To: design team. Subject: kick-off, mini foldable camera quadcopter

A toy brand that sells online wants a small camera quadcopter for beginners who fly indoors and watch the live picture on a phone. The handset and charging lead are sold separately. We plan 200,000 a year. It is a cheap product, so every piece and every minute on the line matters.

It travels in a pocket and ships folded in a small carton. Folded, with its propellers on, it must fit 70 x 70 x 35 mm. It should stay folded in a bag and stay open in flight, without a strap or a tool. Flying mass must be under 40 g, so that a collision does no harm.

The brand's shipping approval covers one 3.7 V lithium cell per product. Hovering with video should draw about 8 W and last 6 minutes. Charging is through a standard micro-USB B socket. The cell must be out of reach without a tool.

Most returns of such toys come from rough hands. It must take 50 N from a palm on its top while it stands on a table, and 20 N from a thumb pushing sideways on any rotor unit, folded or unfolded. No wire may show outside. A buyer must be able to replace a broken propeller at home, and must be able to tell nose from tail across a room.

The maker is a plastics moulder with a hand assembly line. Its tools open in one straight line and have no side slides. The line has hand presses and small screwdrivers; it does no fine adjustment, so nothing may depend on how tight an operator sets a joint.

**Design reasoning**

**What has to fly, and on what**

The mass limit is 40 g, but I aim for 30 g, because lift is the scarce thing. At 30 g each rotor holds up 7.5 g, or 0.074 N. A 44 mm propeller sweeps 1,520 mm², so the ideal power is 0.33 W. If so small a blade is 40 % efficient, the shaft needs 0.83 W. At 22,000 rpm that is 0.36 mN m. A 6 x 15 mm coreless brushed motor is rated at 0.4 mN m, with 0.85 at peak, so it can drive the propeller directly if the 40 % holds, which a thrust test must show. Brushless motors would need four three-phase drivers, which a cheap toy cannot carry.

Gearing down to a larger propeller would save power, but the body is in the way. With the rotors 40 mm from the centre, a 50 mm propeller reaches in to a radius of 15 mm. The dome stands at 27.8 mm there and the middle of the blade at 28.3, so the twisted lower edge would clear it by only about 0.3 mm, too little for a blade that flexes. A 44 mm propeller stops at a radius of 18 mm, where the dome is down at 26.1. I stay with 44 mm and no gears.

Each motor takes 0.5 A in hover, the video module 0.2 A, and the controller and lamps 0.06 A: 2.26 A in all, or 8.4 W at 3.7 V. A 220 mAh cell lasts 0.22 / 2.26 = 0.097 h. At full throttle the craft takes 4.3 A; a 25C cell of this size gives 5.5 A.

**Getting 101 mm into 70**

Open, neighbouring rotors stand 56.6 mm apart, and the square over the blade tips is 101 mm. A fixed frame is therefore out. Arms that hinge downward would put every landing on the hinge's stop or its catch. Arms that swing about upright axes take thrust, weight and landing along the fold axis, so none of these turns them. I put four fold axes 24 mm from the centre, on the diagonals, with each rotor 16 mm further out. All four arms swing the same way round through 106 degrees and end beside the drum. With the blades turned along the sides, the folded craft measures 59.3 mm each way over the outermost loops of the arms.

The body is a drum under a dome. The cell lies in a box that starts below the belly and ends at a deck inside the drum, the flight board above that deck, and the motor plugs stand on the board up to 27.0 mm. They and their leads set the height of the dome, whose crown is at 31.4 mm. A battery drawer in the tail would need a slide in the tool. A door underneath does not. For the same reason the seam between the shells runs at 19.5 mm, through the lens opening and the charging port, so that each tool forms its share of both.

**A knuckle that clicks**

The root of each arm is a drum of 5 mm radius, trapped between a lug of the bottom shell and a cap of the top shell. It runs on a 4.5 mm post below and a 3.5 mm boss above. One screw from below pulls the boss against the floor of a nest in the post. The gap for the root is then 7.5 mm however tight the screw is, and the 7.3 mm root keeps 0.2 mm of end play. A friction joint set by its screw would depend on the operator. A ball and spring would add two loose parts at each arm.

So the click is moulded into the arm. A tapered tongue hangs from the roof of the root, and its nose crosses a ridge in the lug near each end of the swing. I estimate 25 mN m to leave either end, which is 25 / 16 = 1.6 N at the pod. Motor reaction is at most 0.85 mN m, so the rotors cannot fold an arm. The crest pushes the nose in by 0.6 mm, of which the pivot's play takes 0.1. Simple bending gives 1.5 x 1.1 x 0.5 / 6² = 2.3 % strain, before the taper relieves it. ABS takes that for a moment but not for months, so the nose is pushed in by only 0.25 mm at the stops and is free in between.

A dog under the root runs in a groove of the lug and stops the arm at both ends, together with the arm's flank. The dog is 2.5 mm high, so that it can take a thumb's push alone, and a curved rib under the lug gives its groove the depth.

**Arms that hide their wires**

A closed tubular arm would need a long side core and threaded wires. I split it at 17.8 mm instead. The upper half has the motor cage, with four windows for cooling; the lower half has the cup, the foot and a duct for the leads. The motor is pressed in from below over crush ribs, its leads are laid in, and the cover snaps on with a loop over a nub. The leads run round a sleeve at the pivot and enter the body through a slot, so none hangs outside.

**Materials and processes**

Shells, door and arms are injection moulded in ABS, which is stiff enough for 1 mm walls and tough enough for snaps. The feet are TPE. The propellers are PP, which bends in a crash where ABS would crack. Their blades keep 0.85 mm along the spine out to a radius of 20 mm so that they fill, and thin toward the edges. The bore is a 0.7 mm square, pressed on the 0.8 mm shaft. It is blind, so the hub always stops 0.6 mm above the pod. Front propellers are blue and rear ones white, with blue lamps at the nose and red at the tail. Two foam pads are die cut: a cushion under the cell and tape under the video module.

Motors, cell, camera head, video module, switch and connectors are bought. The flight board is 0.8 mm FR4. All four motor sockets have the supply on pin 1, and each motor's own build sets its sense of rotation. A plug in the wrong socket does no electrical harm, and a hover test finds it. The battery uses a 9 A connector on AWG 24 leads, long enough for plug and socket to be parted outside the bay.

**Order of assembly**

1. Press the feet into the covers and the motors into the arms, and snap the covers on.
2. Tape the video module to the deck, glue in the camera head, plug the module into the flight board and screw the board down.
3. Drop the four arms over their posts and plug in the motors.
4. Fit the top shell and drive four screws from below.
5. Join the battery plugs, lay them and then the cell in the bay, hook in the door and drive its two screws.
6. Press on the propellers.

Two door screws open the way to the cell. Four more screws free the top shell and, with it, every arm.

**Check against the brief**

- Folded size, 70 x 70 x 35 mm: met, at 59.3 x 59.3 x 31.4 mm with the blades turned along the sides.
- Mass under 40 g: met by estimate, at about 30 g with the present cell, 16.3 g of it the bought motors, cell and electrics, without the flight board. The rest has to be weighed, with the larger cell.
- One 3.7 V cell: met. About 8 W in hover: not settled, at 8.4 W with the present cell and a guessed efficiency. A larger cell adds to this, and the motors' rated torque holds up only 30 x 0.4 / 0.36 = 33 g, so both are to be checked with the new cell.
- Six minutes: missed on paper, and still to be tested. The sum gives 5.8 minutes, uses the whole 220 mAh and leaves nothing for the low-voltage cut-off, so the target has no margin. The cell must be larger before release; its size has to be worked out with its own added weight, which costs hover power, and the bay may have to grow.
- Stays open and folded: to be tested. The estimate is 1.6 N at the pod, and wear and creep of the tongue are open.
- Palm, 50 N: to be tested. Each foot takes 12.5 N. Beside the root, 11 mm inward, that is 138 N mm, shared by two half sections of about 3.5 mm³ each, their inner rib left out: 20 MPa, which ABS carries. The dome and the slotted root still need a press test. It must load the motor shafts too, as the hubs stand only 0.7 mm below the crown.
- Thumb, 20 N: not yet shown, still to be tested, and the weakest point. It makes 320 N mm at the fold. The arm's flank may touch later than the dog, so the dog has to bear the whole push alone at either end of the swing: 80 N at its 4 mm radius. On a dog 1 mm high that would be 57 MPa over about 1.4 mm², which would crush ABS locally. At 2.5 mm the face has 1.45 x 2.5 = 3.6 mm² and takes 22 MPa. Where the dog joins the root, 80 x 1.25 = 100 N mm bends a section of about 4 mm³: 25 MPa. ABS carries both, but the corner at that joint is sharp, which raises the stress, and needs a fillet.
- Micro-USB B, cell behind screws: met, with a standard socket in the tail and two screws in the door.
- Nose told from tail: by the colours of propellers and lamps, still to be tried across a room.
- No visible wires: missed. With an arm open, its leads can be seen through the 1.5 mm high slot in the root. A shutter has no room there, as the leads sweep along the slot when the arm folds. For the version on sale the slot must move above the arm, behind the wall of a taller knuckle.
- Propeller replaced at home: designed for, since it pulls off and pushes on. The force needed and its grip after several changes are to be tested.
- Straight-opening tools, and no joint set by feel: met in the layout. The steep shut-offs in the moulds of the bottom shell, arm and cover are to be tested.
- Cheap, at 200,000 a year: not costed. Pieces, moulds and line minutes must be priced before release.
- Live picture on a phone: camera and Wi-Fi module are in place; range and delay are untested.

I accept one more trade-off. Full thrust is an estimated 4 x 14 = 56 g, only 1.9 times the present weight and less with a larger cell, so it climbs gently. Two points stay open. The motor connectors run at their 1 A rating at full throttle, so their heating must be measured. And nothing senses the arms: if the pilot starts with them half open, a blade meets the dome. The firmware then shortens the stalled motor's pulses to hold it at 1 A, and cuts all four motors if that lasts 0.2 s. Whether a printed warning will do, or each arm needs a switch, has to be asked of the brand. Three changes called for above are not in the model yet: it still has the 220 mAh cell, the wire slot in the root and the dog's sharp corner.

design.py (build123d, millimetres) builds the pieces and their assembly, and ends with product, the parts list, where each made piece names the folder of its shop programs. Its other words: bodies: what moves as one, the first standing still; joins: how the copies of a body hold; joints: a tree, each at 0 in the pose drawn; after: joints that move first; holds_by: the pair that keeps a setting, or hand, or load; stops: copies that meet at the end of a range; followers: pushed along until they touch; cables: drawn only; order: each copy with the way it comes from, and how far; show: about six seconds of the product at work; limbs: a latch, tab or flap that bends as part of its piece; yearly: how many are made in a year; spec: the ratings, loads, sizes and flows of such a product; turn: leaves its place by turning; drives: what moves each axis; tools: tool points with their payload; balances: it walks, flies, swims or balances. Part 1 of 2:

FILE: design.py
"""Folding camera quadcopter. The nose points to -y, +x is the craft's left."""
import functools
import math

from build123d import *


# ---- Axes
FOLD_R = 24                 # body centre to a fold axis
ARM_L = 16                  # fold axis to its rotor axis
FOLD_POSE = 46
FOLD_FULL = 106
CORNERS = {"rear left": 45, "rear right": 135, "front right": 225, "front left": 315}
TURNS = {"rear left": 1, "rear right": -1, "front right": 1, "front left": -1}      # of each rotor; 1 is anticlockwise from above

# ---- Mouldings
WALL = 1.0
THIN = 0.95                 # deck and ribs
DRAFT = 0.7
SLOPE = math.tan(math.radians(DRAFT))
PLAY = 0.1                  # a side, in running fits
LEAD_IN = 0.3
FILLET = 0.3                # inside corners

# ---- Drum and dome
BODY_R = 19.6
BELLY_Z = 11.9
SEAM_Z = 19.5
ARCH_Z, ARCH_W, ARCH_H = 18.2, 8.4, 4.8         # the seam arches over each flank
FLANK = [(10.9, 13.8, 3.5), (23.7, 20.1, -2)]     # scooped flank: z, x at its middle, bow at its ends
FLANK_W = 12
CHIN_Y, CHIN_Z = 17.6, 16                     # the nose slopes in to the belly
DOME_Z, DOME_A, DOME_B = 19, 22.6, 11.7           # the dome is part of an ellipse
RIM = [(19.5, 24.4), (19.3, 25), (18.8, 25.7), (17.2, 27.7)]
RIM_INSIDE = [(18.5, 22.7), (17.2, 25.2), (15.6, 27.5)]
SIDE_RIM = [(18.2, 27), (18.3, 25.6), (18.7, 25.4), (19.7, 23.7)]
SIDE_RIM_ANGLE = 72
ARCH_RIB, ARCH_RIB_ANGLE = [(18.7, 20.5), (17.9, 23), (17.0, 25.3), (17.8, 25.3), (19, 23)], 56     # inside the rim
BAND = [(0, 5.0, 0.7), (5, 5.2, 0.7), (10, 5.6, 0.7), (15, 6.2, 0.7), (19.5, 6.6, 0.6)]  # y, half width, rise
BAND_FLANK, BAND_SKIRT = 22, 3.5                # degrees below the dome's own slope; width
BROW_W, BROW_R, BROW_Z, BROW_ROUND = 11.6, 18.9, 24.7, 1.2
FACET_W, FACET_TOP = 7.2, (18.4, 26.5)
VENTS, VENT_L, VENT_W = [(-6.9, 7.1), (-7.4, 5.5)], 2.6, 0.9
LENS_HOLE = 5.6

# ---- Knuckle; x points away from the body
KNUCKLE_R, NECK_X, NECK_W = 6.2, -6, 4.6
LUG_Z, LUG_ROUND, WINDOW_FOOT = 14, 1.0, 1.2
LEDGE_Z = 20.9
CAP_R, CAP_Z, CAP_TOP, CAP_ROUND = 5.7, 21.5, 23.2, 0.4
RING_R, RING_W, RING_DEPTH, RING_GAP = 3.75, 0.8, 0.25, 44
PEEP_X, PEEP_L, PEEP_W = -3.65, 1.3, 2.2        # light slot in the gap of the ring
LAMP_WINDOW_Z = 24                              # the slot opens through the dome's wall, on the lamp
NECK_BLEND, NECK_ARC = 0.6, 24                  # blend from a cap into the dome, and the degrees that it spans
NECK_PAD_X, NECK_PAD_Z = (-6.3, -5.2), (22.1, 24.8)     # the wall is thicker inside, round the slot
POCKET_R, POCKET_DEPTH = 4.0, 0.4               # coring under the cap
THRUST_R = 3.1
POST_D, POST_TOP = 4.5, 15.7
BOSS_D, BOSS_Z = 3.0, 14.7
JOURNAL_D, JOURNAL_Z = 3.5, 16                  # the boss is thicker above its nest
PAD_X, PAD_W = -6.4, 8.4                        # knuckle wall inside the body
WIRE_GATE = (-3.3, 0.6)                         # its two sides
WALL_END = [(4.25, 0), (4.8, -1.5)]             # land and chamfer of the open stop
DOG_AT, DOG_ARC = 10, 60                        # under the root; it runs in a groove of the lug, degrees
GROOVE_R, GROOVE_Z = 4.9, BELLY_Z + WALL
DOG_Z, DOG_END = 11.4, 20                       # the dog's groove is deeper, in a rib under the lug; the rib's ends back the stops, degrees

# ---- Detent: a tongue hangs from the roof of the arm's root, and its nose clicks over a ridge in the lug at each end of the fold
# The ridges drag it edgewise, so friction bends it neither in nor out. Between them it is unloaded.
DETENT_AT, TONGUE_ARC, TONGUE_Z = 225, 112, 14.15       # the drum is open over this arc, degrees
TONGUE_R, TONGUE_W, TONGUE_T = (3.95, 4.8), (5.9, 2.1), (1.1, 0.9)     # outer face, width and thickness, at the root's top and at the tip
NOSE_R, NOSE_W, NOSE_ROUND, NOSE_FLANK = 5.08, 1.6, 0.3, 50
CREST, CREST_L, PRELOAD = 0.6, 0.3, 0.25        # how far a ridge's crest, and its steep ramp at the stop, push the nose in; the pivot's play takes 0.1
RAMP_HOLD, RAMP_IN = 40, 18                     # degrees; about 25 mN m lift the arm off either stop
TONGUE_FILLET = 0.85

# ---- Screws for plastics, 1.4 mm
SCREW_D, HEAD_D, HEAD_H = 1.4, 2.7, 1.16
PILOT_D, CLEAR_D, SPOT_D = 1.1, 1.6, 3.3
PIVOT_SCREW_L, PIVOT_SCREW_Z, PIVOT_PILOT = 5, 13.2, 7.3
BOARD_SCREW_L, DOOR_SCREW_L = 4, 4

# ---- Arm; x points from the fold axis to the rotor
ARM_W, ARM_ROUND = 6.8, 2.3
ARM_BOTTOM, ARM_SEAM, ARM_TOP = 14.8, 17.8, 20.8
ROOT_R = 5.0
ROOT_WALL = 1.1
ROOT_BOTTOM, ROOT_TOP = LUG_Z, CAP_Z - 2 * PLAY
ROOF_Z = 19.6                                   # the root's roof is thick, as it carries the tongue
SOCKET_R = ROOT_R + PLAY
ROOT_BORE = JOURNAL_D + 2 * SLOPE * (ROOT_TOP - JOURNAL_Z) + 2 * PLAY
SLOT_FROM, SLOT_TOP = 86, 19.3                  # the leads leave the root from this angle on, under the shells' seam
SLEEVE_R, SLEEVE_ARC = 2.9, 270                 # a sleeve from roof to floor keeps the leads out of the pivot
ROOT_HUB_R = 3.3                                # what the tongue leaves of the root's floor
KEY_AT, KEY_D, KEY_RUN, KEY_H = (8, -1.4), 1.6, 1.6, 1.6        # oblong key between the halves
SPINE_X, SPINE_Y = (2.9, 8), (-1.2, -0.1)     # rib from the root into each half of the arm
POD_R, POD_TOP, POD_TOP_R, POD_ROUND = 4.3, 25.8, 4.0, 0.9
SHAFT_HOLE = 3
WINDOW_W, WINDOW_Z, WINDOW_R, WINDOW_ROUND = 3.1, 21.7, 2.7, 1.0
BEVEL_R, BEVEL_ANGLE = 3.45, 35                 # from here out, a window's border is bevelled
CUP_Z, CUP_R, CUP_B, CUP_TIP = 11, 4.2, 8, 3.5  # the cup ends in half an ellipse
DUCT_X, DUCT_W, DUCT_Z, DUCT_ROUND = 10.5, 4, 6.7, 1.2
LOOP_ANGLE, LOOP_R, LOOP_Z, LOOP_TOP = 68, 5.5, 18.8, 19.9
LOOP_ROOT, LOOP_FOOT, LEG_T = 14.2, 12.8, 0.92  # the legs stand free of the cup down to their root, so that they can spring
EYE_ANGLE, NUB_ANGLE, BARB, NOTCH_ANGLE = 34, 28, 0.3, 2        # the cup is notched behind each leg, so much wider on each side
FOOT_D, STEM_D, STEM_L, STEM_SQUEEZE = 2, 1.55, 2, 0.15         # the stem is pressed to the floor of a blind socket

# ---- Coreless motor 0615
CAN_D, CAN_L, SHAFT_D, SHAFT_L = 6, 15, 0.8, 5
MOTOR_Z = POD_TOP - WALL
MOTOR_PLAY = 0.3                                # over the ledges, for a long can
SEAT_D, RIB_R = 5.8, 0.5                        # over the sharp tips of the crush ribs

# ---- Propeller
PROP_R, HUB_D, HUB_H, HUB_ROUND, HUB_Z, BLADE_Z = 22, 4.2, 4.3, 1.5, 26.4, 1.9
DIMPLE_D, DIMPLE_H = 0.8, 0.3
PROP_BORE, BORE_L = 0.7, MOTOR_Z + SHAFT_L - HUB_Z      # blind: the shaft's end stops the hub clear of the pod
CHORDS = [(1, 3.6), (3.5, 4.9), (6.5, 6.1), (10, 7.2), (13.5, 7.6), (17, 7.0), (20, 5.1), (21.5, 2.7)]  # radius, width in plan
# Radius, blade angle, thickness, and half the width of the aerofoil that the plan trims
# PP fills no wall under 0.7 mm, so the aerofoil keeps that along its spine and thins toward its edges only
AEROFOILS = [(0.5, 31, 1.0, 1.9), (6, 24, 0.95, 3.1), (12, 17, 0.9, 3.9), (17, 13.5, 0.85, 3.65), (20, 12, 0.85, 2.8), (22.5, 11.5, 0.6, 1.3)]
BLADE_EDGE, CAMBER = 0.25, 0.018
THICKNESS = [(-1, 0), (-0.65, 0.7), (0.2, 1), (0.75, 0.75), (1, 0)]     # from the trailing to the leading edge

# ---- Battery bay and door
BAY_Z, BAY_W, BAY_FRONT, BAY_ROUND = 6.5, 12, -14.9, 1.0
BAY_R = 19.4                                    # its tail follows the drum
ROOM_W, ROOM_FRONT, ROOM_R, ROOM_ROUND = 10.7, -13.8, BAY_R - WALL, 0.5
REBATE, DOOR_T, DOOR_STEP = 0.3, 1.1, 11        # behind the step the door covers the rim
DOOR_TOP = BAY_Z + DOOR_T
DECK_Z = 17.3
TAB_X, TAB_W, TAB_T, LEDGE_L, LEDGE_T = 6, 3, 0.9, 0.8, 0.9     # two tabs of the door lie on ledges of the front wall
DOOR_SCREWS = [(way * 10.3, 14.1) for way in (-1, 1)]
# The room is 21.2 x 25 x 8.75: the cell may be 0.5 larger each way, or swell by a tenth
CELL_W, CELL_L, CELL_T, CELL_Y, CELL_ROUND = 20, 24, 7.5, -1, 1.0
FENCE_Y, FENCE_W, FENCE_H = 11.2, 10, 3         # between the cell and its plug
CELL_Z = DECK_Z - THIN - CELL_T
CUSHION_W, CUSHION_L, CUSHION_T = 12, 16, 1.8   # soft open-cell foam, squeezed by a third

# ---- Camera and Wi-Fi module
BARREL_D, BARREL_L, SENSOR_W, SENSOR_T, GLASS_D, GLASS_Y = 5.4, 2.9, 5.8, 1.8, 2.2, 0.9
CRADLE_L, CRADLE_BACK = 1.0, 1.1
WIFI_W, WIFI_L, WIFI_T, WIFI_CHIP, WIFI_CHIP_H = 12, 16.6, 0.8, 7, 0.9
FEED_AT, FEED_D, FEED_H, COAX_D = (-4.9, -4.4), 2, 1.2, 0.8     # socket and lead of the wire aerial
TAPE_W, TAPE_L, TAPE_T = 10, 14, 0.5

# ---- Flight board
BOARD_Z, BOARD_T = 21, 0.8
BOARD_TOP = BOARD_Z + BOARD_T
BOARD_X, BOARD_Y, BOARD_NOTCH_R = (-17.2, 16.2), (-12.2, 18), 8.4
BOARD_R, BOARD_ROUND = 18.1, 0.6
EAR_W, LAMP_R = 3.6, 17                         # an ear takes each side-firing lamp to its knuckle's slot
BOARD_SCREWS, BOARD_PINS = [(3.6, -10.1), (-3.6, 10.1)], [(-3.6, -10.1), (3.6, 10.1)]
BOARD_PIN_D, BOARD_PIN_HOLE, PIN_POST_D = 1.2, 1.4, 2.0
AERIAL_AT, AERIAL_HOLE = (14.6, 5.6), 0.6
SWITCH_AT, SWITCH_L, SWITCH_W, SWITCH_H = (-15.05, 0), 6.7, 2.6, 1.4     # slide switch MSK-12C02, under the board
KNOB_W, KNOB_H, KNOB_L, SWITCH_TRAVEL = 1.3, 1.0, 3, 1.5       # the knob stands 1.2 proud of the flank
SWITCH_NOTCH = 3.6
PEG_D, PEG_PITCH = 0.9, 3
# Sockets: pitch, end margin, depth, pin row off centre, height, wall, pin, hole, and how far the plug stands out
SMALL = dict(pitch=1.25, end=1.5, depth=3.2, off=0.45, high=4.2, wall=0.4, pin=0.35, hole=0.5, grip=1.0)    # Molex PicoBlade
LARGE = dict(pitch=3.0, end=1.7, depth=3.6, off=0, high=6.0, wall=0.5, pin=1.0, grip=3.2)                   # BT2.0; its sizes are estimates
SOCKET_FLOOR, PIN_TAIL, SIDE_BACK = 0.9, 1.5, 1.05
SIDE_L, SIDE_H = 5.5, 3.5                       # side-entry PicoBlade
MOTOR_SOCKET_R = 8.8
CAMERA_SOCKET_AT = (14, 0)                      # middle of the pin row
BATTERY_SOCKET_AT = (-4.3, 14.5)                # its back; it lies on the door, on a lead that lets it out of the bay
BATTERY_PADS, BATTERY_HOLE = [(5.9, 13.1), (5.9, 15.3)], 0.9    # plus and minus of that lead
# Micro-USB B socket, GCT USB3076; the mouth has the standard's 6.9 x 1.85 mm
USB_Y, USB_W, USB_H, USB_BACK, USB_FRONT = 15, 7.4, 2.45, 1.6, 3.95
USB_MOUTH, USB_DEPTH, USB_TONGUE, USB_BEVEL = (6.9, 1.85), 3.5, (5, 0.6, 2.7), 0.75
USB_LEGS, USB_SLOT = [(way * 3.575, 1.2) for way in (-1, 1)], (0.45, 1.25)
CHARGE_LAMP_AT, CHARGE_WINDOW = (-6.3, 15.3), 1.4
LEAD_D, BATTERY_LEAD_D = 0.5, 1.1               # AWG 32 and AWG 24

FROM_BASE = (Align.CENTER, Align.CENTER, Align.MIN)
FROM_TOP = (Align.CENTER, Align.CENTER, Align.MAX)
KNUCKLES = [Rot(0, 0, angle) * Pos(FOLD_R, 0, 0) for angle in CORNERS.values()]
ARMS = [knuckle * Rot(0, 0, FOLD_POSE) for knuckle in KNUCKLES]
POD = Pos(ARM_L, 0, 0)
DETENT = Rot(0, 0, DETENT_AT)
SIDES = [Rot(0, 0, 0), Rot(0, 0, 180)]


def polar(r, angle):
    return r * math.cos(math.radians(angle)), r * math.sin(math.radians(angle))


def turned(profile, start=0, arc=360, rounded=()):
    """A revolve about z of the closed profile (r, z), from the angle start. rounded: the corners that have a fillet."""
    with BuildPart() as ring:
        with BuildSketch(Plane.XZ.rotated((0, 0, start))) as section:
            with BuildLine():
                Polyline(*profile, close=True)
            make_face()
            for k in rounded:
                fillet(section.vertices().sort_by_distance(profile[k])[0], FILLET)
        revolve(axis=Axis.Z, revolution_arc=arc)
    return ring.part


def post(d, root, tip, round_tip=False):
    """A round post or core pin, d across at its tip, with draft toward its root."""
    return turned([(0, root), (d / 2 + SLOPE * abs(tip - root), root), (d / 2, tip), (0, tip)], rounded=[2] if round_tip else [])


def boss(d, root, tip):
    """A post with a fillet at its root."""
    r, sunk = d / 2 + SLOPE * abs(tip - root), root - math.copysign(PLAY, tip - root)
    return turned([(0, sunk), (r + FILLET + PLAY, sunk), (r + FILLET + PLAY, root), (r, root), (d / 2, tip), (0, tip)], rounded=[3])


def slab(x0, x1, y0, y1, root, tip, draft=DRAFT):
    """A rib or a blade of the mould, of this plan at its root, with draft toward its tip."""
    with BuildPart() as rib:
        with BuildSketch(Plane.XY.offset(root)):
            with Locations(((x0 + x1) / 2, (y0 + y1) / 2)):
                Rectangle(abs(x1 - x0), abs(y1 - y0))
        extrude(amount=tip - root, taper=draft)
    return rib.part


# ---------------------------------------------------------------- Body
@functools.cache
def above_seam(drop=0.0):
    """All that lies above the seam of the two shells."""
    with BuildPart() as room:
        with BuildSketch(Plane.YZ):
            with Locations((0, SEAM_Z - drop)):
                Rectangle(4 * FOLD_R, FOLD_R, align=(Align.CENTER, Align.MIN))
            with Locations((0, ARCH_Z - drop)):
                Ellipse(ARCH_W, ARCH_H, rotation=180, mode=Mode.SUBTRACT)
        extrude(amount=2 * FOLD_R, both=True)
    return room.part


def dome_height(x, y):
    return DOME_Z + DOME_B * math.sqrt(1 - (x * x + y * y) / DOME_A ** 2)


@functools.cache
def band():
    """The raised band from nose to tail; its flanks sink into the dome."""
    with BuildPart() as ridge:
        for y, half, rise in [(-y, half, rise) for y, half, rise in BAND[:0:-1]] + BAND:
            crown, edge = dome_height(0, y) + rise, dome_height(half, y) + rise
            fall = (dome_height(half - 1, y) - dome_height(half, y)) + math.tan(math.radians(BAND_FLANK))
            foot = (half + BAND_SKIRT, edge - BAND_SKIRT * fall)
            with BuildSketch(Plane.XZ.offset(-y)):
                with BuildLine():
                    ThreePointArc((-half, edge), (0, crown), (half, edge))
                    Polyline((half, edge), foot, (-foot[0], foot[1]), (-half, edge))
                make_face()
        loft()
    return ridge.part


@functools.cache
def dome(inset=0.0):
    """The dome with its band and rim; with an inset, the room under it."""
    base = SEAM_Z - 2 * WALL
    wall_r = BODY_R + SLOPE * (SEAM_Z - base) - inset
    share = inset / WALL
    rim = RIM if not inset else [(r + (1 - share) * WALL, z) for r, z in RIM_INSIDE]
    with BuildPart() as crown:
        with BuildSketch(Plane.XZ):
            with BuildLine():
                EllipticalCenterArc((0, DOME_Z), DOME_A - inset, DOME_B - inset, start_angle=0, arc_size=90)
                Polyline((0, DOME_Z + DOME_B - inset), (0, base), (DOME_A - inset, base), (DOME_A - inset, DOME_Z))
            make_face()
        revolve(axis=Axis.Z)
        with Locations((0, 0, -inset)):
            add(band())
        with BuildSketch(Plane.XZ):
            with BuildLine():
                Line((wall_r, base), rim[0])
                if inset:
                    Polyline(*rim)
                else:
                    ThreePointArc(*rim[:3])
                    Line(*rim[2:])
                Polyline(rim[-1], (rim[-1][0] - 3, rim[-1][1] + 6), (0, rim[-1][1] + 6), (0, base), (wall_r, base))
            make_face()
        revolve(axis=Axis.Z, mode=Mode.INTERSECT)
    return crown.part


@functools.cache
def bowl(inset=0.0):
    """The lower drum with its scooped flanks; with an inset, the room in it."""
    top, floor, side = FLANK[1][0] - 0.2, BELLY_Z + inset, 1.15 * inset
    r = BODY_R - inset
    with BuildPart() as flank:
        for z, x, bow in FLANK:
            with BuildSketch(Plane.XY.offset(z)):
                with BuildLine():
                    ends = [(x + bow - side, way * FLANK_W) for way in (-1, 1)]
                    ThreePointArc(ends[0], (x - side, 0), ends[1])
                    Polyline(ends[1], (FOLD_R, FLANK_W), (FOLD_R, -FLANK_W), ends[0])
                make_face()
        loft(ruled=True)
    with BuildPart() as chin:
        lean = (BODY_R - CHIN_Y) / (CHIN_Z - BELLY_Z)
        with BuildSketch(Plane.XZ):
            Polygon((CHIN_Y - lean - side, BELLY_Z - 1), (FOLD_R, BELLY_Z - 1), (BODY_R + 2 * lean - side, CHIN_Z + 2), align=None)
        extrude(amount=FLANK_W, both=True)
    with BuildPart() as drum:
        rise = [(r - SLOPE * (top - SEAM_Z), top), (r, SEAM_Z)] if not inset else [(r + SLOPE * (top - SEAM_Z), top)]
        add(turned([(0, floor), (0, top), *rise, (r - SLOPE * (SEAM_Z - floor), floor)]))
        with Locations(*SIDES):
            add(flank.part, mode=Mode.SUBTRACT)
        with Locations(Rot(0, 0, -90)):
            add(chin.part, mode=Mode.SUBTRACT)
        if inset:
            fillet(drum.edges().group_by(Axis.Z)[0], FILLET)
    return drum.part


def knuckle_block(r, root, tip, edge):
    """One storey of a knuckle: a round end on a neck, with draft and a rounded edge at its tip."""
    with BuildPart() as block:
        for z, size in ((root, r), (tip, r - SLOPE * abs(tip - root))):
            corner = (NECK_X, NECK_W - (r - size))
            reach = math.hypot(*corner)
            touch = math.degrees(math.atan2(corner[1], corner[0]) - math.acos(size / reach))
            with BuildSketch(Plane.XY.offset(z)):
                with BuildLine():
                    ThreePointArc(polar(size, -touch), (size, 0), polar(size, touch))
                    Polyline(polar(size, touch), corner, (NECK_X, -corner[1]), polar(size, -touch))
                make_face()
        loft(ruled=True)
        rim = block.edges().filter_by_position(Axis.Z, tip - 0.01, tip + 0.01)
        fillet(rim.sort_by(Axis.X)[1:], edge)
    return block.part


def arm_sweep(level, *reaches):
    """The window in which an arm swings: its ends are the open and the folded stop. reaches: heights, each with its draft from level."""
    half, far = ARM_W / 2, KNUCKLE_R + 3 * WALL
    folded = [Vector(x, half).rotate(Axis.Z, FOLD_FULL) for x in (far, 0)]
    (land, _), (out, back) = WALL_END
    with BuildPart() as window:
        with BuildSketch(Plane.XY.offset(level)) as plan:
            Polygon((0, -half), (land, -half), (out, back - half), (far, back - half), (far, far),
                    *[(p.X, p.Y) for p in folded], align=None)
        for z, draft in reaches:
            extrude(plan.sketch, amount=z - level, taper=draft)
    return window.part


@functools.cache
def cap_socket():
    """What is hollow under a knuckle's cap."""
    with BuildPart() as gate:       # no rim closes over the leads; the lamp looks through the upper part
        add(slab(NECK_X - WALL, 0, WIRE_GATE[0], EAR_W / 2 + WALL / 2, SEAM_Z - WALL, CAP_Z))
        fillet(gate.edges().group_by(Axis.Z)[-1].filter_by(Axis.X), WALL)
        add(slab(NECK_X - WALL, PEEP_X, -PEEP_W / 2, PEEP_W / 2, CAP_Z - WALL / 2, LAMP_WINDOW_Z))
    with BuildPart() as window:     # rounded where the cap leaves the dome
        add(arm_sweep(SEAM_Z - WALL, (CAP_Z, DRAFT)))
        with BuildSketch(Plane.YZ.rotated((0, 0, FOLD_FULL))):
            with Locations((ARM_W / 2, CAP_Z)):
                Rectangle(2 * WINDOW_FOOT, 2 * WINDOW_FOOT)
            with Locations((ARM_W / 2 - WINDOW_FOOT, CAP_Z - WINDOW_FOOT)):
                Circle(WINDOW_FOOT, mode=Mode.SUBTRACT)
        extrude(amount=2 * KNUCKLE_R, mode=Mode.SUBTRACT)
    with BuildPart() as socket:
        add(post(2 * (SOCKET_R + SLOPE * (SEAM_Z - LUG_Z)), SEAM_Z - WALL, CAP_Z))
        add(window.part)
        add(gate.part)
        add(post(2 * POCKET_R, CAP_Z, CAP_Z + POCKET_DEPTH, round_tip=True))
    return socket.part


def peep():
    return slab(PEEP_X - PEEP_L / 2, PEEP_X + PEEP_L / 2, -PEEP_W / 2, PEEP_W / 2, CAP_TOP, CAP_Z - WALL / 2)


def make_top_shell():
    with BuildPart() as knuckle:
        add(knuckle_block(KNUCKLE_R, SEAM_Z, LEDGE_Z, CAP_ROUND))
        add(knuckle_block(CAP_R, SEAM_Z, CAP_TOP, CAP_ROUND))
    ring = turned([(RING_R - RING_W / 2, CAP_TOP), (RING_R - RING_W / 2 + PLAY, CAP_TOP - RING_DEPTH),
                   (RING_R + RING_W / 2 - PLAY, CAP_TOP - RING_DEPTH), (RING_R + RING_W / 2, CAP_TOP)], RING_GAP / 2 - 180, 360 - RING_GAP)
    with BuildPart() as journal:        # upper journal of the arm
        add(post(BOSS_D, JOURNAL_Z, BOSS_Z))
        chamfer(journal.edges().sort_by(Axis.Z)[0], LEAD_IN / 2)
        add(turned([(0, JOURNAL_Z - LEAD_IN), (BOSS_D / 2 - PLAY, JOURNAL_Z - LEAD_IN), (JOURNAL_D / 2, JOURNAL_Z + LEAD_IN), (0, JOURNAL_Z + LEAD_IN)]))
        add(boss(JOURNAL_D, CAP_Z + POCKET_DEPTH, JOURNAL_Z + LEAD_IN))
        with Locations((0, 0, BOSS_Z)):
            Cylinder(PILOT_D / 2, PIVOT_PILOT, align=FROM_BASE, mode=Mode.SUBTRACT)
    with BuildPart() as facet:
        with BuildSketch(Plane.XZ):
            Polygon((BODY_R, CAP_TOP), (BODY_R + WALL, CAP_TOP), (BODY_R + WALL, FACET_TOP[1]), FACET_TOP, align=None)
        extrude(amount=FACET_W / 2, both=True)
    with BuildPart() as blend:
        with BuildSketch(Plane.XZ.rotated((0, 0, -NECK_ARC / 2))):
            with BuildLine():
                toe, top = (BODY_R + NECK_BLEND, CAP_TOP), (BODY_R - NECK_BLEND, CAP_TOP + 2 * NECK_BLEND)
                Polyline(top, (top[0], CAP_TOP), toe)
                RadiusArc(toe, top, 3 * NECK_BLEND)
            make_face()
        revolve(axis=Axis.Z, revolution_arc=NECK_ARC)
    with BuildPart() as brow:
        half = math.degrees(math.asin(BROW_W / 2 / BODY_R))
        add(turned([(BROW_R, BROW_Z + 0.2), (BODY_R + WALL, BROW_Z - 0.2), (BODY_R + WALL, BROW_Z + 3), (BROW_R - 0.3, BROW_Z + 3)], -half, 2 * half))
        fillet(brow.edges().filter_by(GeomType.LINE).group_by(Axis.X)[0], BROW_ROUND)

    with BuildPart() as shell:
        add(dome())
        # Stepped rim along the flanks, brows at nose and tail, a facet behind each knuckle
        for side in (0, 180):
            relief = SIDE_RIM + [(FOLD_R, SIDE_RIM[-1][1]), (FOLD_R, SIDE_RIM[0][1])]
            add(turned(relief, side - SIDE_RIM_ANGLE / 2, SIDE_RIM_ANGLE), mode=Mode.SUBTRACT)
        with PolarLocations(0, 2, 90):
            add(brow.part, mode=Mode.SUBTRACT)
        with PolarLocations(0, 4, 45):
            add(facet.part, mode=Mode.SUBTRACT)
        with Locations(*KNUCKLES):
            add(knuckle.part)
        with PolarLocations(0, 4, 45):
            add(blend.part)
        add(dome(WALL), mode=Mode.SUBTRACT)
        with Locations(*KNUCKLES):
            add(slab(*NECK_PAD_X, -FACET_W / 2, FACET_W / 2, NECK_PAD_Z[1], NECK_PAD_Z[0]))
        for side in (0, 180):
            add(turned(ARCH_RIB, side - ARCH_RIB_ANGLE / 2, ARCH_RIB_ANGLE))
        add(above_seam(), mode=Mode.INTERSECT)
        with Locations(*KNUCKLES):
            add(cap_socket(), mode=Mode.SUBTRACT)
            add(ring, mode=Mode.SUBTRACT)
            add(peep(), mode=Mode.SUBTRACT)
            add(journal.part)
        add(vents(), mode=Mode.SUBTRACT)
        add(ports(), mode=Mode.SUBTRACT)
    return shell.part


@functools.cache
def vents():
    with BuildPart() as slots:
        with BuildSketch(Plane.XY.offset(DOME_Z + DOME_B - 4)):
            with Locations(*VENTS):
                SlotOverall(VENT_L, VENT_W)
        extrude(amount=5, taper=-DRAFT)
    return slots.part


@functools.cache
def ports():
    """Openings on the seam: the lens in the nose, the charging socket and its lamp in the tail."""
    with BuildPart() as holes:
        with BuildSketch(Plane.XZ.offset(BODY_R)):
            with Locations((0, SEAM_Z)):
                Circle(LENS_HOLE / 2)
        extrude(amount=2 * WALL, both=True)
        half, x, inside = USB_W / 2 + 3 * PLAY, CHARGE_LAMP_AT[0], BODY_R - 2 * WALL
        for tip in (BOARD_Z - USB_H - 2 * PLAY, BOARD_Z + 2 * PLAY):
            add(slab(-half, half, inside, BODY_R + WALL, SEAM_Z, tip))
        add(slab(x - CHARGE_WINDOW / 2, x + CHARGE_WINDOW / 2, inside - WALL, BODY_R + WALL, SEAM_Z, BOARD_Z + 2 * PLAY))
    return holes.part


def bay_plan(half, front, r, corner=0.0):
    """The battery bay in plan: square in front, round at the tail."""
    rear = math.sqrt(r * r - half * half)
    with BuildSketch() as plan:
        with BuildLine():
            Polyline((-half, rear), (-half, front), (half, front), (half, rear))
            ThreePointArc((half, rear), (0, r), (-half, rear))
        make_face()
        if corner:
            fillet(plan.vertices(), corner)
    return plan.sketch


def bay_space(grow, top, corner):
    """The inside of the bay, with draft from its mouth up to the height top."""
    with BuildPart() as room:
        for z in (BAY_Z, top):
            out = grow - SLOPE * (z - BAY_Z)
            with BuildSketch(Plane.XY.offset(z)):
                add(bay_plan(ROOM_W + out, ROOM_FRONT - out, ROOM_R + out, corner))
        loft(ruled=True)
    return room.part


@functools.cache
def bay_room(grow=0.0):
    """The room for the cell and, behind it, for its plug and leads."""
    with BuildPart() as room:
        add(bay_space(grow, DECK_Z - THIN + grow, ROOM_ROUND))
        fillet(room.edges().group_by(Axis.Z)[-1], FILLET)
    return room.part


@functools.cache
def deck_window():
    """The deck is open behind the fence, for the battery's lead."""
    with BuildPart() as window:
        add(bay_space(-WALL / 2, DECK_Z, ROOM_ROUND))
        add(slab(-BAY_W, BAY_W, FENCE_Y + WALL, BODY_R, DECK_Z - THIN - FILLET, DECK_Z), mode=Mode.INTERSECT)
    return window.part


def over_ledge(x):
    """The room for a tab of the door, open through the deck."""
    half = TAB_W / 2 + 3 * PLAY
    return slab(x - half, x + half, ROOM_FRONT, ROOM_FRONT + 2 * LEDGE_L, BAY_Z + LEDGE_T, DECK_Z, -DRAFT)


def detent_ridge(way):
    """A ridge beside the nose, which rests on +x against the steep ramp; way: the side on which the arm leaves its stop."""
    crest, ramp = NOSE_R - CREST, Vector(*polar(1, 90 + RAMP_HOLD))
    seat = Vector(NOSE_R - PRELOAD - NOSE_ROUND, 0) + Vector(*polar(NOSE_ROUND, RAMP_HOLD))
    foot, top = (seat + ramp * ((r - seat.X) / ramp.X) for r in (SOCKET_R + 2 * PLAY, crest))
    back = math.degrees(math.atan2(top.Y, top.X) + CREST_L / crest)
    run = math.degrees(math.log(foot.X / crest) / math.tan(math.radians(RAMP_IN)))
    corners = [(foot.X, foot.Y), (top.X, top.Y), polar(top.length, back), polar(foot.X, back + run), polar(KNUCKLE_R, back)]
    with BuildPart() as ridge:
        with BuildSketch(Plane.XY.offset(GROOVE_Z)):
            Polygon(*[(x, way * y) for x, y in corners][::-way], align=None)
        extrude(amount=LUG_Z - GROOVE_Z, dir=(0, 0, 1))
    return ridge.part


@functools.cache
def lug_socket():
    """What is hollow above a lug, with the grooves for the dog and for the detent's nose."""
    top, spare = SEAM_Z + WALL, math.degrees(NOSE_W / THRUST_R) / 2 + 3
    with BuildPart() as window:
        add(arm_sweep(ARM_SEAM, (top, -DRAFT), (LUG_Z, DRAFT)))
        foot = window.edges().group_by(Axis.Z)[0]
        fillet([edge for edge in foot if edge.center().Y < -ARM_W / 4 and edge.center().X < KNUCKLE_R + 2 * WALL], WINDOW_FOOT)
    with BuildPart() as track:
        add(turned([(THRUST_R, LUG_Z), (THRUST_R + PLAY / 2, GROOVE_Z), (SOCKET_R, GROOVE_Z), (SOCKET_R, LUG_Z)], DETENT_AT - spare, FOLD_FULL + 2 * spare))
        for fold, way in ((0, 1), (FOLD_FULL, -1)):
            with Locations(Rot(0, 0, DETENT_AT + fold)):
                add(detent_ridge(way), mode=Mode.SUBTRACT)
    with BuildPart() as socket:
        add(post(2 * SOCKET_R, top, LUG_Z))
        add(window.part)
        add(slab(PAD_X - WALL, 0, *WIRE_GATE, top, ARM_SEAM))
        add(turned([(THRUST_R, LUG_Z), (THRUST_R + PLAY / 2, DOG_Z), (GROOVE_R - PLAY / 2, DOG_Z), (GROOVE_R, LUG_Z)], DOG_AT, DOG_ARC + FOLD_FULL, rounded=[1, 2]))
        add(track.part)
    return socket.part


@functools.cache
def pivot_screw_hole():
    with BuildPart() as hole:
        add(post(SPOT_D, BELLY_Z, PIVOT_SCREW_Z))
        add(post(CLEAR_D, BELLY_Z, BOSS_Z))
    return hole.part


def make_bottom_shell():
    with BuildPart() as pivot:      # lower journal of the arm, with a nest for the top shell's boss
        add(post(POST_D, LUG_Z, POST_TOP))
        chamfer(pivot.edges().sort_by(Axis.Z)[-1], LEAD_IN / 2)
        add(post(BOSS_D + 1.5 * PLAY, POST_TOP, BOSS_Z), mode=Mode.SUBTRACT)
    back, half = BARREL_L + SENSOR_T - BODY_R, SENSOR_W / 2 + PLAY
    with BuildPart() as cradle:     # the camera head sits on a rib between two cheeks, against the front wall of the bay
        add(slab(-WALL / 2, WALL / 2, -BODY_R, BAY_FRONT + WALL / 2, BELLY_Z + WALL / 2, SEAM_Z - SENSOR_W / 2))
        add(bowl(WALL / 2), mode=Mode.INTERSECT)
        for way in (-1, 1):
            add(slab(way * (half - PLAY / 2), way * (half + WALL), back - CRADLE_L, back + CRADLE_BACK, BELLY_Z + WALL / 2, SEAM_Z))
            add(slab(way * (half - WALL), way * (half + WALL / 2), back + PLAY, back + CRADLE_BACK, DECK_Z - WALL / 2, SEAM_Z))

    with BuildPart() as shell:
        add(bowl())
        with Locations(*KNUCKLES):
            add(knuckle_block(KNUCKLE_R, SEAM_Z, BELLY_Z, LUG_ROUND))
            # The rib round the dog's groove
            add(turned([(THRUST_R - WALL, GROOVE_Z - PLAY), (THRUST_R - WALL + PLAY / 2, DOG_Z - WALL), (GROOVE_R + WALL - PLAY / 2, DOG_Z - WALL),
                        (GROOVE_R + WALL, GROOVE_Z - PLAY)], DOG_AT - DOG_END, DOG_ARC + FOLD_FULL + 2 * DOG_END, rounded=[1, 2]))
        add(bowl(WALL), mode=Mode.SUBTRACT)
        add(above_seam(), mode=Mode.SUBTRACT)
        # Battery box under the belly, and its deck inside
        with BuildSketch(Plane.XY.offset(BELLY_Z + WALL / 2)) as box:
            add(bay_plan(BAY_W, BAY_FRONT, BAY_R, BAY_ROUND))
        extrude(amount=BAY_Z - BELLY_Z - WALL / 2, taper=DRAFT)
        extrude(box.sketch, amount=DECK_Z - BELLY_Z - WALL / 2, taper=DRAFT)
        add(cradle.part)
        with Locations(*KNUCKLES):
            add(slab(PAD_X - SLOPE * (SEAM_Z - BELLY_Z), PAD_X + 1.4, -PAD_W / 2, PAD_W / 2, BELLY_Z + WALL, SEAM_Z))
            add(lug_socket(), mode=Mode.SUBTRACT)
            add(pivot.part)
            add(pivot_screw_hole(), mode=Mode.SUBTRACT)
        add(bay_room(), mode=Mode.SUBTRACT)
        add(deck_window(), mode=Mode.SUBTRACT)
        # Fence behind the cell; bosses, seat and ledges for the door
        add(slab(-FENCE_W / 2, FENCE_W / 2, FENCE_Y, FENCE_Y + WALL, DECK_Z - THIN, DECK_Z - THIN - FENCE_H))
        with Locations(*DOOR_SCREWS):
            add(post(BOSS_D + 2 * PLAY, DECK_Z, DOOR_TOP))
            add(post(PILOT_D, DOOR_TOP, DOOR_TOP + PIVOT_PILOT), mode=Mode.SUBTRACT)
        add(door_rebate(), mode=Mode.SUBTRACT)
        for x in (-TAB_X, TAB_X):
            add(slab(x - TAB_W / 2, x + TAB_W / 2, ROOM_FRONT - WALL / 2, ROOM_FRONT + LEDGE_L, BAY_Z + LEDGE_T, BAY_Z))
            add(over_ledge(x), mode=Mode.SUBTRACT)
        # Posts and pins for the flight board
        with Locations(*BOARD_SCREWS):
            add(boss(BOSS_D, DECK_Z, BOARD_Z))
            add(post(PILOT_D, BOARD_Z, DECK_Z), mode=Mode.SUBTRACT)
        with Locations(*BOARD_PINS):
            add(boss(PIN_POST_D, DECK_Z, BOARD_Z))
            add(turned([(0, BOARD_Z), (BOARD_PIN_D / 2, BOARD_Z), (BOARD_PIN_D / 2, BOARD_TOP),
                        (BOARD_PIN_D / 2 - LEAD_IN / 2, BOARD_TOP + LEAD_IN), (0, BOARD_TOP + LEAD_IN)]))
        add(ports(), mode=Mode.SUBTRACT)
        add(switch_notch(), mode=Mode.SUBTRACT)
    return shell.part


def door_rebate():
    with BuildPart() as seat:
        add(slab(-ROOM_W - REBATE, ROOM_W + REBATE, ROOM_FRONT + 2 * WALL, DOOR_STEP + WALL, BAY_Z, DOOR_TOP))
        add(slab(-BAY_W - WALL, BAY_W + WALL, DOOR_STEP, BODY_R, BAY_Z, DOOR_TOP))
    return seat.part


def switch_notch():
    """In the right flank, under the arch of the seam."""
    return slab(-BODY_R - WALL, BOARD_X[0] + WALL, -SWITCH_NOTCH / 2, SWITCH_NOTCH / 2, ARCH_Z + ARCH_H + PLAY, BOARD_Z - SWITCH_H)


def under_tab(x):
    """The notch of the door round a ledge."""
    half = TAB_W / 2 + PLAY
    return slab(x - half, x + half, ROOM_FRONT - WALL, ROOM_FRONT + LEDGE_L + 2 * PLAY, BAY_Z, BAY_Z + LEDGE_T + PLAY / 2)


def make_door():
    """Its two tabs go in over the ledges, it swings shut, and two screws hold its tail."""
    front, root = ROOM_FRONT + 2 * PLAY, BAY_Z + LEDGE_T + PLAY / 2
    with BuildPart() as door:
        with BuildSketch(Plane.XY.offset(BAY_Z)):
            add(bay_plan(BAY_W - PLAY, front, BAY_R - PLAY, BAY_ROUND))
            with Locations((0, DOOR_STEP + PLAY)):
                Rectangle(2 * BAY_W, 2 * BAY_R, align=(Align.CENTER, Align.MAX), mode=Mode.SUBTRACT)
            for half, start in ((ROOM_W - PLAY, front), (ROOM_W + REBATE - PLAY, front + 2 * WALL)):
                with Locations((0, start)):
                    Rectangle(2 * half, DOOR_STEP + WALL - start, align=(Align.CENTER, Align.MIN))
            with Locations(*DOOR_SCREWS):
                Circle(CLEAR_D / 2, mode=Mode.SUBTRACT)
        extrude(amount=DOOR_T)
        for x in (-TAB_X, TAB_X):
            with BuildSketch(Plane.YZ.offset(x)):
                Polygon((front, root), (front + 3 * WALL, root), (front + 2 * WALL, root + TAB_T),
                        (front + LEAD_IN, root + TAB_T), (front, root + TAB_T - LEAD_IN), align=None)
            extrude(amount=TAB_W / 2, both=True)
            add(under_tab(x), mode=Mode.SUBTRACT)
    return door.part


# ---------------------------------------------------------------- Arms
def beam(half, face, edge, length=ARM_L):
    """Half of the arm's section, from its seam to the height face, run along x."""
    lean = SLOPE * abs(face - ARM_SEAM)
    with BuildPart() as bar:
        with BuildSketch(Plane.YZ) as section:
            with BuildLine():
                Polyline((-half, ARM_SEAM), (half, ARM_SEAM), (half - lean, face), (lean - half, face), close=True)
            make_face()
            fillet(section.vertices().filter_by(lambda v: abs(v.Y - face) < 0.01), edge)
        extrude(amount=length)
    return bar.part


def root_drum(inset, face, round_face=False):
    r = ROOT_R - inset
    return turned([(0, ARM_SEAM), (r, ARM_SEAM), (r - SLOPE * abs(face - ARM_SEAM), face), (0, face)], rounded=[2] if round_face else [])


def key(grow, root, tip, draft, lead_in=0.0):
    """The key that locates the halves of the arm; grown, its hole or its post."""
    with BuildPart() as peg:
        with BuildSketch(Plane.XY.offset(root)):
            with Locations(KEY_AT):
                SlotCenterToCenter(KEY_RUN, KEY_D + grow)
        extrude(amount=tip - root, taper=draft)
        if lead_in:
            chamfer(peg.edges().group_by(Axis.Z)[-1], lead_in)
    return peg.part


def motor_windows():
    """Four windows in the cage, open to the top, through which the can is cooled."""
    with BuildPart() as window:
        with BuildSketch(Plane.YZ.offset(WINDOW_R)) as outline:
            with Locations((0, WINDOW_Z)):
                Trapezoid(WINDOW_W - 0.2, POD_TOP + WALL - WINDOW_Z, 92, align=(Align.CENTER, Align.MIN))
            fillet(outline.vertices().group_by(Axis.Y)[0], WINDOW_ROUND)
        extrude(amount=BEVEL_R - WINDOW_R)
        extrude(window.faces().sort_by(Axis.X)[-1], amount=WALL, taper=-BEVEL_ANGLE)
    return [POD * Rot(0, 0, angle) * window.part for angle in CORNERS.values()]


def tongue_face(z):
    """How far the outer face of the detent's tongue lies from the fold axis; it leans out toward its tip."""
    return TONGUE_R[0] + (TONGUE_R[1] - TONGUE_R[0]) * (ROOT_TOP - z) / (ROOT_TOP - TONGUE_Z)


def beyond_tongue(half):
    """What lies outside the tongue's face, up to half to either side of +x."""
    with BuildPart() as room:
        with BuildSketch(Plane.XZ):
            Polygon((TONGUE_R[1], TONGUE_Z), (ROOT_R + WALL, TONGUE_Z), (ROOT_R + 2 * WALL, ROOT_TOP), (TONGUE_R[0], ROOT_TOP), align=None)
        extrude(amount=half, both=True)
    return room.part


def tongue_outline():
    """The tongue's tapered width, run along +x."""
    with BuildPart() as wedge:
        with BuildSketch(Plane.YZ):
            Polygon((-TONGUE_W[1] / 2, TONGUE_Z), (TONGUE_W[1] / 2, TONGUE_Z), (TONGUE_W[0] / 2, ROOT_TOP), (-TONGUE_W[0] / 2, ROOT_TOP), align=None)
        extrude(amount=ROOT_R + 2 * WALL)
    return wedge.part


def tongue():
    """The detent's spring, with its nose on +x."""
    back = TONGUE_R[1] - TONGUE_T[1]
    root, flank = (tongue_face(ROOF_Z) - TONGUE_T[0], ROOF_Z), math.radians(NOSE_FLANK)
    apex = NOSE_R + NOSE_ROUND * (1 / math.cos(flank) - 1)
    shoulder = apex - NOSE_W / 2 * math.tan(flank)
    with BuildPart() as spring:
        with BuildSketch(Plane.XZ) as side:
            Polygon((back, TONGUE_Z), (TONGUE_R[1], TONGUE_Z), (TONGUE_R[0], ROOT_TOP), (root[0] - WALL, ROOT_TOP), (root[0] - WALL, ROOF_Z), root, align=None)
            fillet(side.vertices().sort_by_distance(root)[0], TONGUE_FILLET)
        extrude(amount=TONGUE_W[0], both=True)
        add(tongue_outline(), mode=Mode.INTERSECT)
        with BuildSketch(Plane.XY.offset(TONGUE_Z)) as nose:
            Polygon((back, -NOSE_W / 2), (shoulder, -NOSE_W / 2), (apex, 0), (shoulder, NOSE_W / 2), (back, NOSE_W / 2), align=None)
            fillet(nose.vertices().sort_by(Axis.X)[-1], NOSE_ROUND)
        extrude(amount=GROOVE_Z + 1.5 * PLAY - TONGUE_Z)
    return spring.part


@functools.cache
def arm_room():
    """All that is hollow in the arm: root, channel and motor seat."""
    with BuildPart() as rib:
        with BuildSketch(Plane.XY.offset(ARM_SEAM + LEAD_IN)):
            RegularPolygon(RIB_R, 3, rotation=180)
        extrude(amount=MOTOR_Z - ARM_SEAM - LEAD_IN)
        chamfer(rib.edges().group_by(Axis.Z)[0], RIB_R / 3)
    with BuildPart() as seat:       # for a 6 mm can; the straight ribs grip it, and only the mouth has draft
        bore, straight = (CAN_D + PLAY) / 2, WINDOW_Z - WALL
        add(turned([(0, ARM_SEAM), (bore + 2 * PLAY, ARM_SEAM), (bore + SLOPE * (straight - ARM_SEAM), ARM_SEAM + LEAD_IN), (bore, straight), (bore, MOTOR_Z), (0, MOTOR_Z)]))
        with PolarLocations(SEAT_D / 2 + RIB_R, 4):
            add(rib.part, mode=Mode.SUBTRACT)
        add(post(SHAFT_HOLE, MOTOR_Z, POD_TOP))
    with BuildPart() as room:
        add(beam(ARM_W / 2 - WALL, ARM_TOP - WALL, ARM_ROUND - WALL))
        with Locations(POD):
            add(post(2 * (POD_R - 3 * PLAY), ARM_TOP, ARM_SEAM), mode=Mode.SUBTRACT)
            add(seat.part)
        add(root_drum(ROOT_WALL, ROOF_Z, round_face=True))
        for start, arc, top in ((SLOT_FROM, DETENT_AT - SLOT_FROM, SLOT_TOP), (DETENT_AT - TONGUE_ARC / 2, TONGUE_ARC, ROOF_Z)):
            add(turned([(0, ARM_SEAM), (ROOT_R + WALL, ARM_SEAM), (ROOT_R + WALL - PLAY, top), (0, top)], start, arc))
        with Locations(DETENT):
            add(beyond_tongue(ROOT_R), mode=Mode.SUBTRACT)
        add(post(ROOT_BORE, ROOF_Z, ROOT_TOP))
        add(slab(SLEEVE_R - WALL / 2, SPINE_X[1], *SPINE_Y, ROOT_TOP, ARM_SEAM), mode=Mode.SUBTRACT)
        add(key(2 * WALL, ARM_SEAM, ARM_TOP, -DRAFT), mode=Mode.SUBTRACT)
        add(key(1.5 * PLAY, ARM_SEAM, ARM_SEAM + KEY_H + 1.5 * PLAY, DRAFT))
    return room.part


def make_arm():
    with BuildPart() as cage:
        add(turned([(0, ARM_SEAM), (POD_R, ARM_SEAM), (POD_TOP_R, POD_TOP), (0, POD_TOP)]))
        fillet(cage.edges().sort_by(Axis.Z)[-1], POD_ROUND)
        # The nub for the cover's loop, which drops over it with play
        tip, top = POD_R + PLAY / 2 + BARB, LOOP_Z - PLAY
        add(turned([(POD_R - WALL / 2, ARM_SEAM), (POD_R - PLAY, ARM_SEAM), (tip, top - 2 * PLAY), (tip, top), (POD_R - WALL / 2, top)], -NUB_ANGLE / 2, NUB_ANGLE))
    roof, end = ROOT_TOP - WALL, POST_TOP + 2 * PLAY
    bore = [(ROOT_BORE / 2 + SLOPE * (ROOT_TOP - z), z) for z in (roof, end)]
    sleeve = turned([*bore, (SLEEVE_R, end), (SLEEVE_R + SLOPE * (roof - end), roof)], DETENT_AT - 180 - SLEEVE_ARC / 2, SLEEVE_ARC)
    with BuildPart() as arm:
        add(root_drum(0, ROOT_TOP))
        add(beam(ARM_W / 2, ARM_TOP, ARM_ROUND))
        with Locations(POD):
            add(cage.part)
        add(arm_room(), mode=Mode.SUBTRACT)
        add(motor_windows(), mode=Mode.SUBTRACT)
        add(sleeve)
        with Locations(DETENT):
            add(beyond_tongue(ROOT_R), mode=Mode.SUBTRACT)
            add(tongue())
    return arm.part


def cup(inset, floor):
    """The pod's bullet-shaped cup; with an inset, the room in it."""
    a, b = CUP_R - inset, CUP_B - inset
    down = math.degrees(math.asin((CUP_Z - floor) / b))
    tip = a * math.cos(math.radians(down))
    with BuildPart() as bullet:
        with BuildSketch(Plane.XZ):
            with BuildLine():
                EllipticalCenterArc((0, CUP_Z), a, b, start_angle=-down, arc_size=down)
                Polyline((a, CUP_Z), (POD_R - inset, ARM_SEAM), (0, ARM_SEAM), (0, floor), (tip, floor))
            make_face()
        revolve(axis=Axis.Z)
    return bullet.part


def duct(inset):
    """The leads rise in this rib on the pod's inner side."""
    with BuildPart() as rib:
        add(slab(DUCT_X + inset, ARM_L - WALL, inset - DUCT_W / 2, DUCT_W / 2 - inset, ARM_SEAM - WALL, DUCT_Z + inset))
        corners = [e for e in rib.edges() if e.center().X < ARM_L - 1.5 * WALL and e.center().Z < ARM_SEAM - 1.5 * WALL]
        fillet(corners, DUCT_ROUND - inset)
    return rib.part


def loop_eye():
    """The opening under the loop's bar, in the pod's frame."""
    return turned([(CUP_R - WALL, CUP_Z), (LOOP_R + WALL, CUP_Z), (LOOP_R + WALL, LOOP_Z), (CUP_R - WALL, LOOP_Z)], -EYE_ANGLE / 2, EYE_ANGLE)

@functools.cache
def cover_room():
    """All that is hollow in the cover: root, channel, duct and cup, and the gaps for the tongue and behind the loop's legs."""
    out, floor, leg = ROOT_R + WALL, ARM_BOTTOM + WALL, (LOOP_ANGLE - EYE_ANGLE) / 2 + 2 * NOTCH_ANGLE
    with BuildPart() as room:
        add(beam(ARM_W / 2 - WALL, floor, ARM_ROUND - WALL))
        add(root_drum(ROOT_WALL, floor))
        add(turned([(WALL, ROOT_BOTTOM), (out, ROOT_BOTTOM), (out + PLAY, ARM_SEAM), (WALL, ARM_SEAM)], DETENT_AT - 180 + SLEEVE_ARC / 2, 360 - SLEEVE_ARC))
        add(post(2 * ROOT_HUB_R, ROOT_BOTTOM, floor), mode=Mode.SUBTRACT)
        add(post(POST_D + 2 * PLAY, floor, ROOT_BOTTOM))
        add(duct(THIN))
        add(slab(*SPINE_X, *SPINE_Y, ROOT_BOTTOM, ARM_SEAM), mode=Mode.SUBTRACT)
        with Locations(POD):
            add(cup(WALL, CUP_TIP + STEM_L + THIN))
            for way in (-1, 1):     # ledges under the motor
                add(slab(-WALL / 2, WALL / 2, way * (CAN_D / 2 - WALL), way * POD_R, CUP_TIP, MOTOR_Z - CAN_L - MOTOR_PLAY), mode=Mode.SUBTRACT)
                add(turned([(WALL, LOOP_ROOT), (POD_R + PLAY / 2, LOOP_ROOT), (POD_R + PLAY / 2, ARM_SEAM), (WALL, ARM_SEAM)],
                           way * (LOOP_ANGLE + EYE_ANGLE) / 4 - leg / 2, leg))
    return room.part


def make_arm_cover():
    inner = POD_R + PLAY / 2
    with BuildPart() as loop:
        with BuildSketch(Plane.XZ.rotated((0, 0, -LOOP_ANGLE / 2))) as side:
            with BuildLine():
                Polyline((POD_R - WALL / 2, LOOP_FOOT), (CUP_R, LOOP_FOOT), (inner + LEG_T, LOOP_ROOT), (inner + LEG_T, ARM_SEAM), (LOOP_R, LOOP_Z), (LOOP_R, LOOP_TOP),
                         (inner + BARB + PLAY / 2, LOOP_TOP), (inner, LOOP_TOP - 2 * LEAD_IN), (inner, LOOP_ROOT), (POD_R - WALL / 2, LOOP_ROOT), close=True)
            make_face()
            fillet(side.vertices().sort_by_distance((inner, LOOP_ROOT))[0], WALL / 2 - PLAY / 2)
            fillet(side.vertices().group_by(Axis.X)[-1].sort_by(Axis.Y)[-1], WALL / 2)
        revolve(axis=Axis.Z, revolution_arc=LOOP_ANGLE)
        add(loop_eye(), mode=Mode.SUBTRACT)
    with BuildPart() as cover:
        add(root_drum(0, ROOT_BOTTOM))
        add(beam(ARM_W / 2, ARM_BOTTOM, ARM_ROUND))
        add(duct(0))
        with Locations(POD):
            add(cup(0, CUP_TIP))
        add(cover_room(), mode=Mode.SUBTRACT)
        with Locations(POD):
            add(loop.part)
            add(post(STEM_D - STEM_SQUEEZE, CUP_TIP, CUP_TIP + STEM_L), mode=Mode.SUBTRACT)     # the foot's socket
        inside, outside, tip = THRUST_R + 1.5 * PLAY, GROOVE_R - 1.5 * PLAY, DOG_Z + PLAY      # the dog
        add(turned([(inside, ROOT_BOTTOM), (inside + PLAY / 2, tip), (outside - PLAY / 2, tip), (outside, ROOT_BOTTOM)], DOG_AT, DOG_ARC, rounded=[1, 2]))
        add(key(2 * LEAD_IN, ARM_SEAM, ARM_BOTTOM + WALL - 2 * PLAY, -DRAFT))
        add(key(0, ARM_SEAM, ARM_SEAM + KEY_H, DRAFT, LEAD_IN))
    return cover.part


def make_foot():
    top = CUP_TIP + STEM_L
    with BuildPart() as foot:
        with BuildSketch(Plane.XZ):
            with BuildLine():
                RadiusArc((0, 0), (FOOT_D / 2, FOOT_D / 2), -FOOT_D / 2)
                Polyline((FOOT_D / 2, FOOT_D / 2), (FOOT_D / 2, CUP_TIP), (STEM_D / 2, CUP_TIP),
                         (STEM_D / 2, top - LEAD_IN), (STEM_D / 2 - STEM_SQUEEZE, top), (0, top), (0, 0))
            make_face()
        revolve(axis=Axis.Z)
    return foot.part


# ---------------------------------------------------------------- Propellers
def camber_line(y, angle):
    """Height of the middle of a blade that points along +x and turns anticlockwise."""
    return BLADE_Z + y * math.tan(math.radians(angle)) - CAMBER * y * y


@functools.cache
def make_propeller_ccw():
    with BuildPart() as blade:
        for r, angle, thick, half in AEROFOILS:
            upper, lower = ([(at * half, camber_line(at * half, angle) + way * (BLADE_EDGE + share * (thick - BLADE_EDGE)) / 2) for at, share in THICKNESS]
                            for way in (1, -1))
            with BuildSketch(Plane.YZ.offset(r)):
                with BuildLine():
                    for face in (upper, lower):
                        Spline(*face)
                    Line(upper[0], lower[0])
                    Line(upper[-1], lower[-1])
                make_face()
        loft()
        with BuildSketch(Plane.XY.offset(-HUB_H)):
            with BuildLine():
                edge = [(r, chord / 2) for r, chord in CHORDS]
                Spline(*edge, (PROP_R, 0), *[(r, -y) for r, y in reversed(edge)])
                Line((edge[0][0], -edge[0][1]), edge[0])
            make_face()
        extrude(amount=3 * HUB_H, mode=Mode.INTERSECT)
    with BuildPart() as propeller:
        add(turned([(0, 0), (HUB_D / 2, 0), (HUB_D / 2, HUB_H), (0, HUB_H)], start=90))
        fillet(propeller.edges().sort_by(Axis.Z)[-1], HUB_ROUND)
        with PolarLocations(0, 2):
            add(blade.part)
        with BuildSketch():     # four flats grip the 0.8 mm shaft, and the corners take what it pushes aside
            Rectangle(PROP_BORE, PROP_BORE)
        extrude(amount=BORE_L, mode=Mode.SUBTRACT)
        add(turned([(0, 0), (PROP_BORE / 2 + LEAD_IN, 0), (0, PROP_BORE / 2 + LEAD_IN)]), mode=Mode.SUBTRACT)
        with Locations((0, 0, HUB_H)):
            Cylinder(DIMPLE_D / 2, DIMPLE_H, align=FROM_TOP, mode=Mode.SUBTRACT)
    return propeller.part


def make_propeller_cw():
    with BuildPart() as propeller:
        add(make_propeller_ccw())
        mirror(about=Plane.XZ, mode=Mode.REPLACE)
    return propeller.part


# ---------------------------------------------------------------- Motor, screws, pads
def make_motor():
    """The can with its end cap and, inside, the magnet on the tube of the two bushes. The origin is its front face."""
    r, skin, magnet_r, cap = CAN_D / 2, 0.3, 2.0, 1.5
    with BuildPart() as motor:
        Cylinder(r, CAN_L, align=FROM_TOP)
        fillet(motor.edges().sort_by(Axis.Z)[-1], skin)
        Cylinder(WALL, skin, align=FROM_BASE)
        add(turned([(0, cap - CAN_L), (r - skin, cap - CAN_L), (r - skin, -2 * skin), (magnet_r, -2 * skin),
                    (magnet_r, 3 * cap - CAN_L), (0, 3 * cap - CAN_L)]), mode=Mode.SUBTRACT)
        with Locations((0, 0, skin)):
            Cylinder(SHAFT_D / 2 + 0.015, CAN_L - cap, align=FROM_TOP, mode=Mode.SUBTRACT)
    return motor.part


def make_rotor():
    """The shaft with its commutator and cup winding."""
    coil, base = (2.15, 2.55), 3.3 - CAN_L
    with BuildPart() as rotor:
        add(turned([(0, SHAFT_L), (SHAFT_D / 2 - PLAY, SHAFT_L), (SHAFT_D / 2, SHAFT_L - PLAY), (SHAFT_D / 2, base + WALL),
                    (coil[0], base + WALL), (coil[0], -WALL), (coil[1], -WALL), (coil[1], base),
                    (SHAFT_D, base), (SHAFT_D, 1.5 - CAN_L), (0, 1.5 - CAN_L)]))
    return rotor.part


def tapping_screw(length):
    with BuildPart() as screw:
        add(turned([(0, -length), (0.15, -length), (SCREW_D / 2, 0.8 * SCREW_D - length), (SCREW_D / 2, 0), (HEAD_D / 2, 0), (HEAD_D / 2, HEAD_H), (0, HEAD_H)]))
        fillet(screw.edges().sort_by(Axis.Z)[-1], 0.45)
        with BuildSketch(Plane.XY.offset(HEAD_H)):
            Rectangle(1.5, 0.35)
            Rectangle(0.35, 1.5)
        extrude(amount=-0.7, mode=Mode.SUBTRACT)
    return screw.part


def make_pivot_screw():
    return tapping_screw(PIVOT_SCREW_L)


def make_board_screw():
    return tapping_screw(BOARD_SCREW_L)


def make_door_screw():
    return tapping_screw(DOOR_SCREW_L)


def pad(width, length, thickness):
    with BuildPart() as foam:
        with BuildSketch():
            RectangleRounded(width, length, WALL)
        extrude(amount=thickness)
    return foam.part


def make_cushion():
    return pad(CUSHION_W, CUSHION_L, CUSHION_T)


def make_foam_tape():
    return pad(TAPE_W, TAPE_L, TAPE_T)


# ---------------------------------------------------------------- Electrics
# Neighbouring motor stages mirror each other, so their sockets face in and out by turns, each with pin 1 on the supply
MOTOR_SOCKETS = [Rot(0, 0, angle) * Pos(MOTOR_SOCKET_R, 0, BOARD_TOP) * Rot(0, 0, -90 * TURNS[corner]) for corner, angle in CORNERS.items()]
BATTERY_SOCKET = Pos(*BATTERY_SOCKET_AT, DOOR_TOP + LARGE["depth"] / 2) * Rot(0, 90, 0) * Rot(0, 0, 90)
CHARGE_SOCKET = Pos(0, USB_Y, BOARD_Z) * Rot(180, 0, 0)
CAMERA_SOCKET = Pos(*CAMERA_SOCKET_AT, BOARD_Z) * Rot(0, 0, 90) * Rot(180, 0, 0)
SWITCH = Pos(*SWITCH_AT, BOARD_Z) * Rot(0, 0, -90) * Rot(0, 180, 0)
SIDE_ENTRY = Pos(0, SIDE_BACK - SIDE_L + SMALL["high"], SIDE_H - SMALL["depth"] / 2 - SMALL["off"]) * Rot(90, 0, 0)
LENS = Pos(0, -BODY_R, SEAM_Z) * Rot(-90, 0, 0)
WIFI_Z = DECK_Z + TAPE_T
PEG_Y = -0.33


def pin_row(kind, poles):
    return [((k - (poles - 1) / 2) * kind["pitch"], 0) for k in range(poles)]


def shroud(kind, poles):
    """Width and depth of a socket's housing."""
    return (poles - 1) * kind["pitch"] + 2 * kind["end"], kind["depth"]
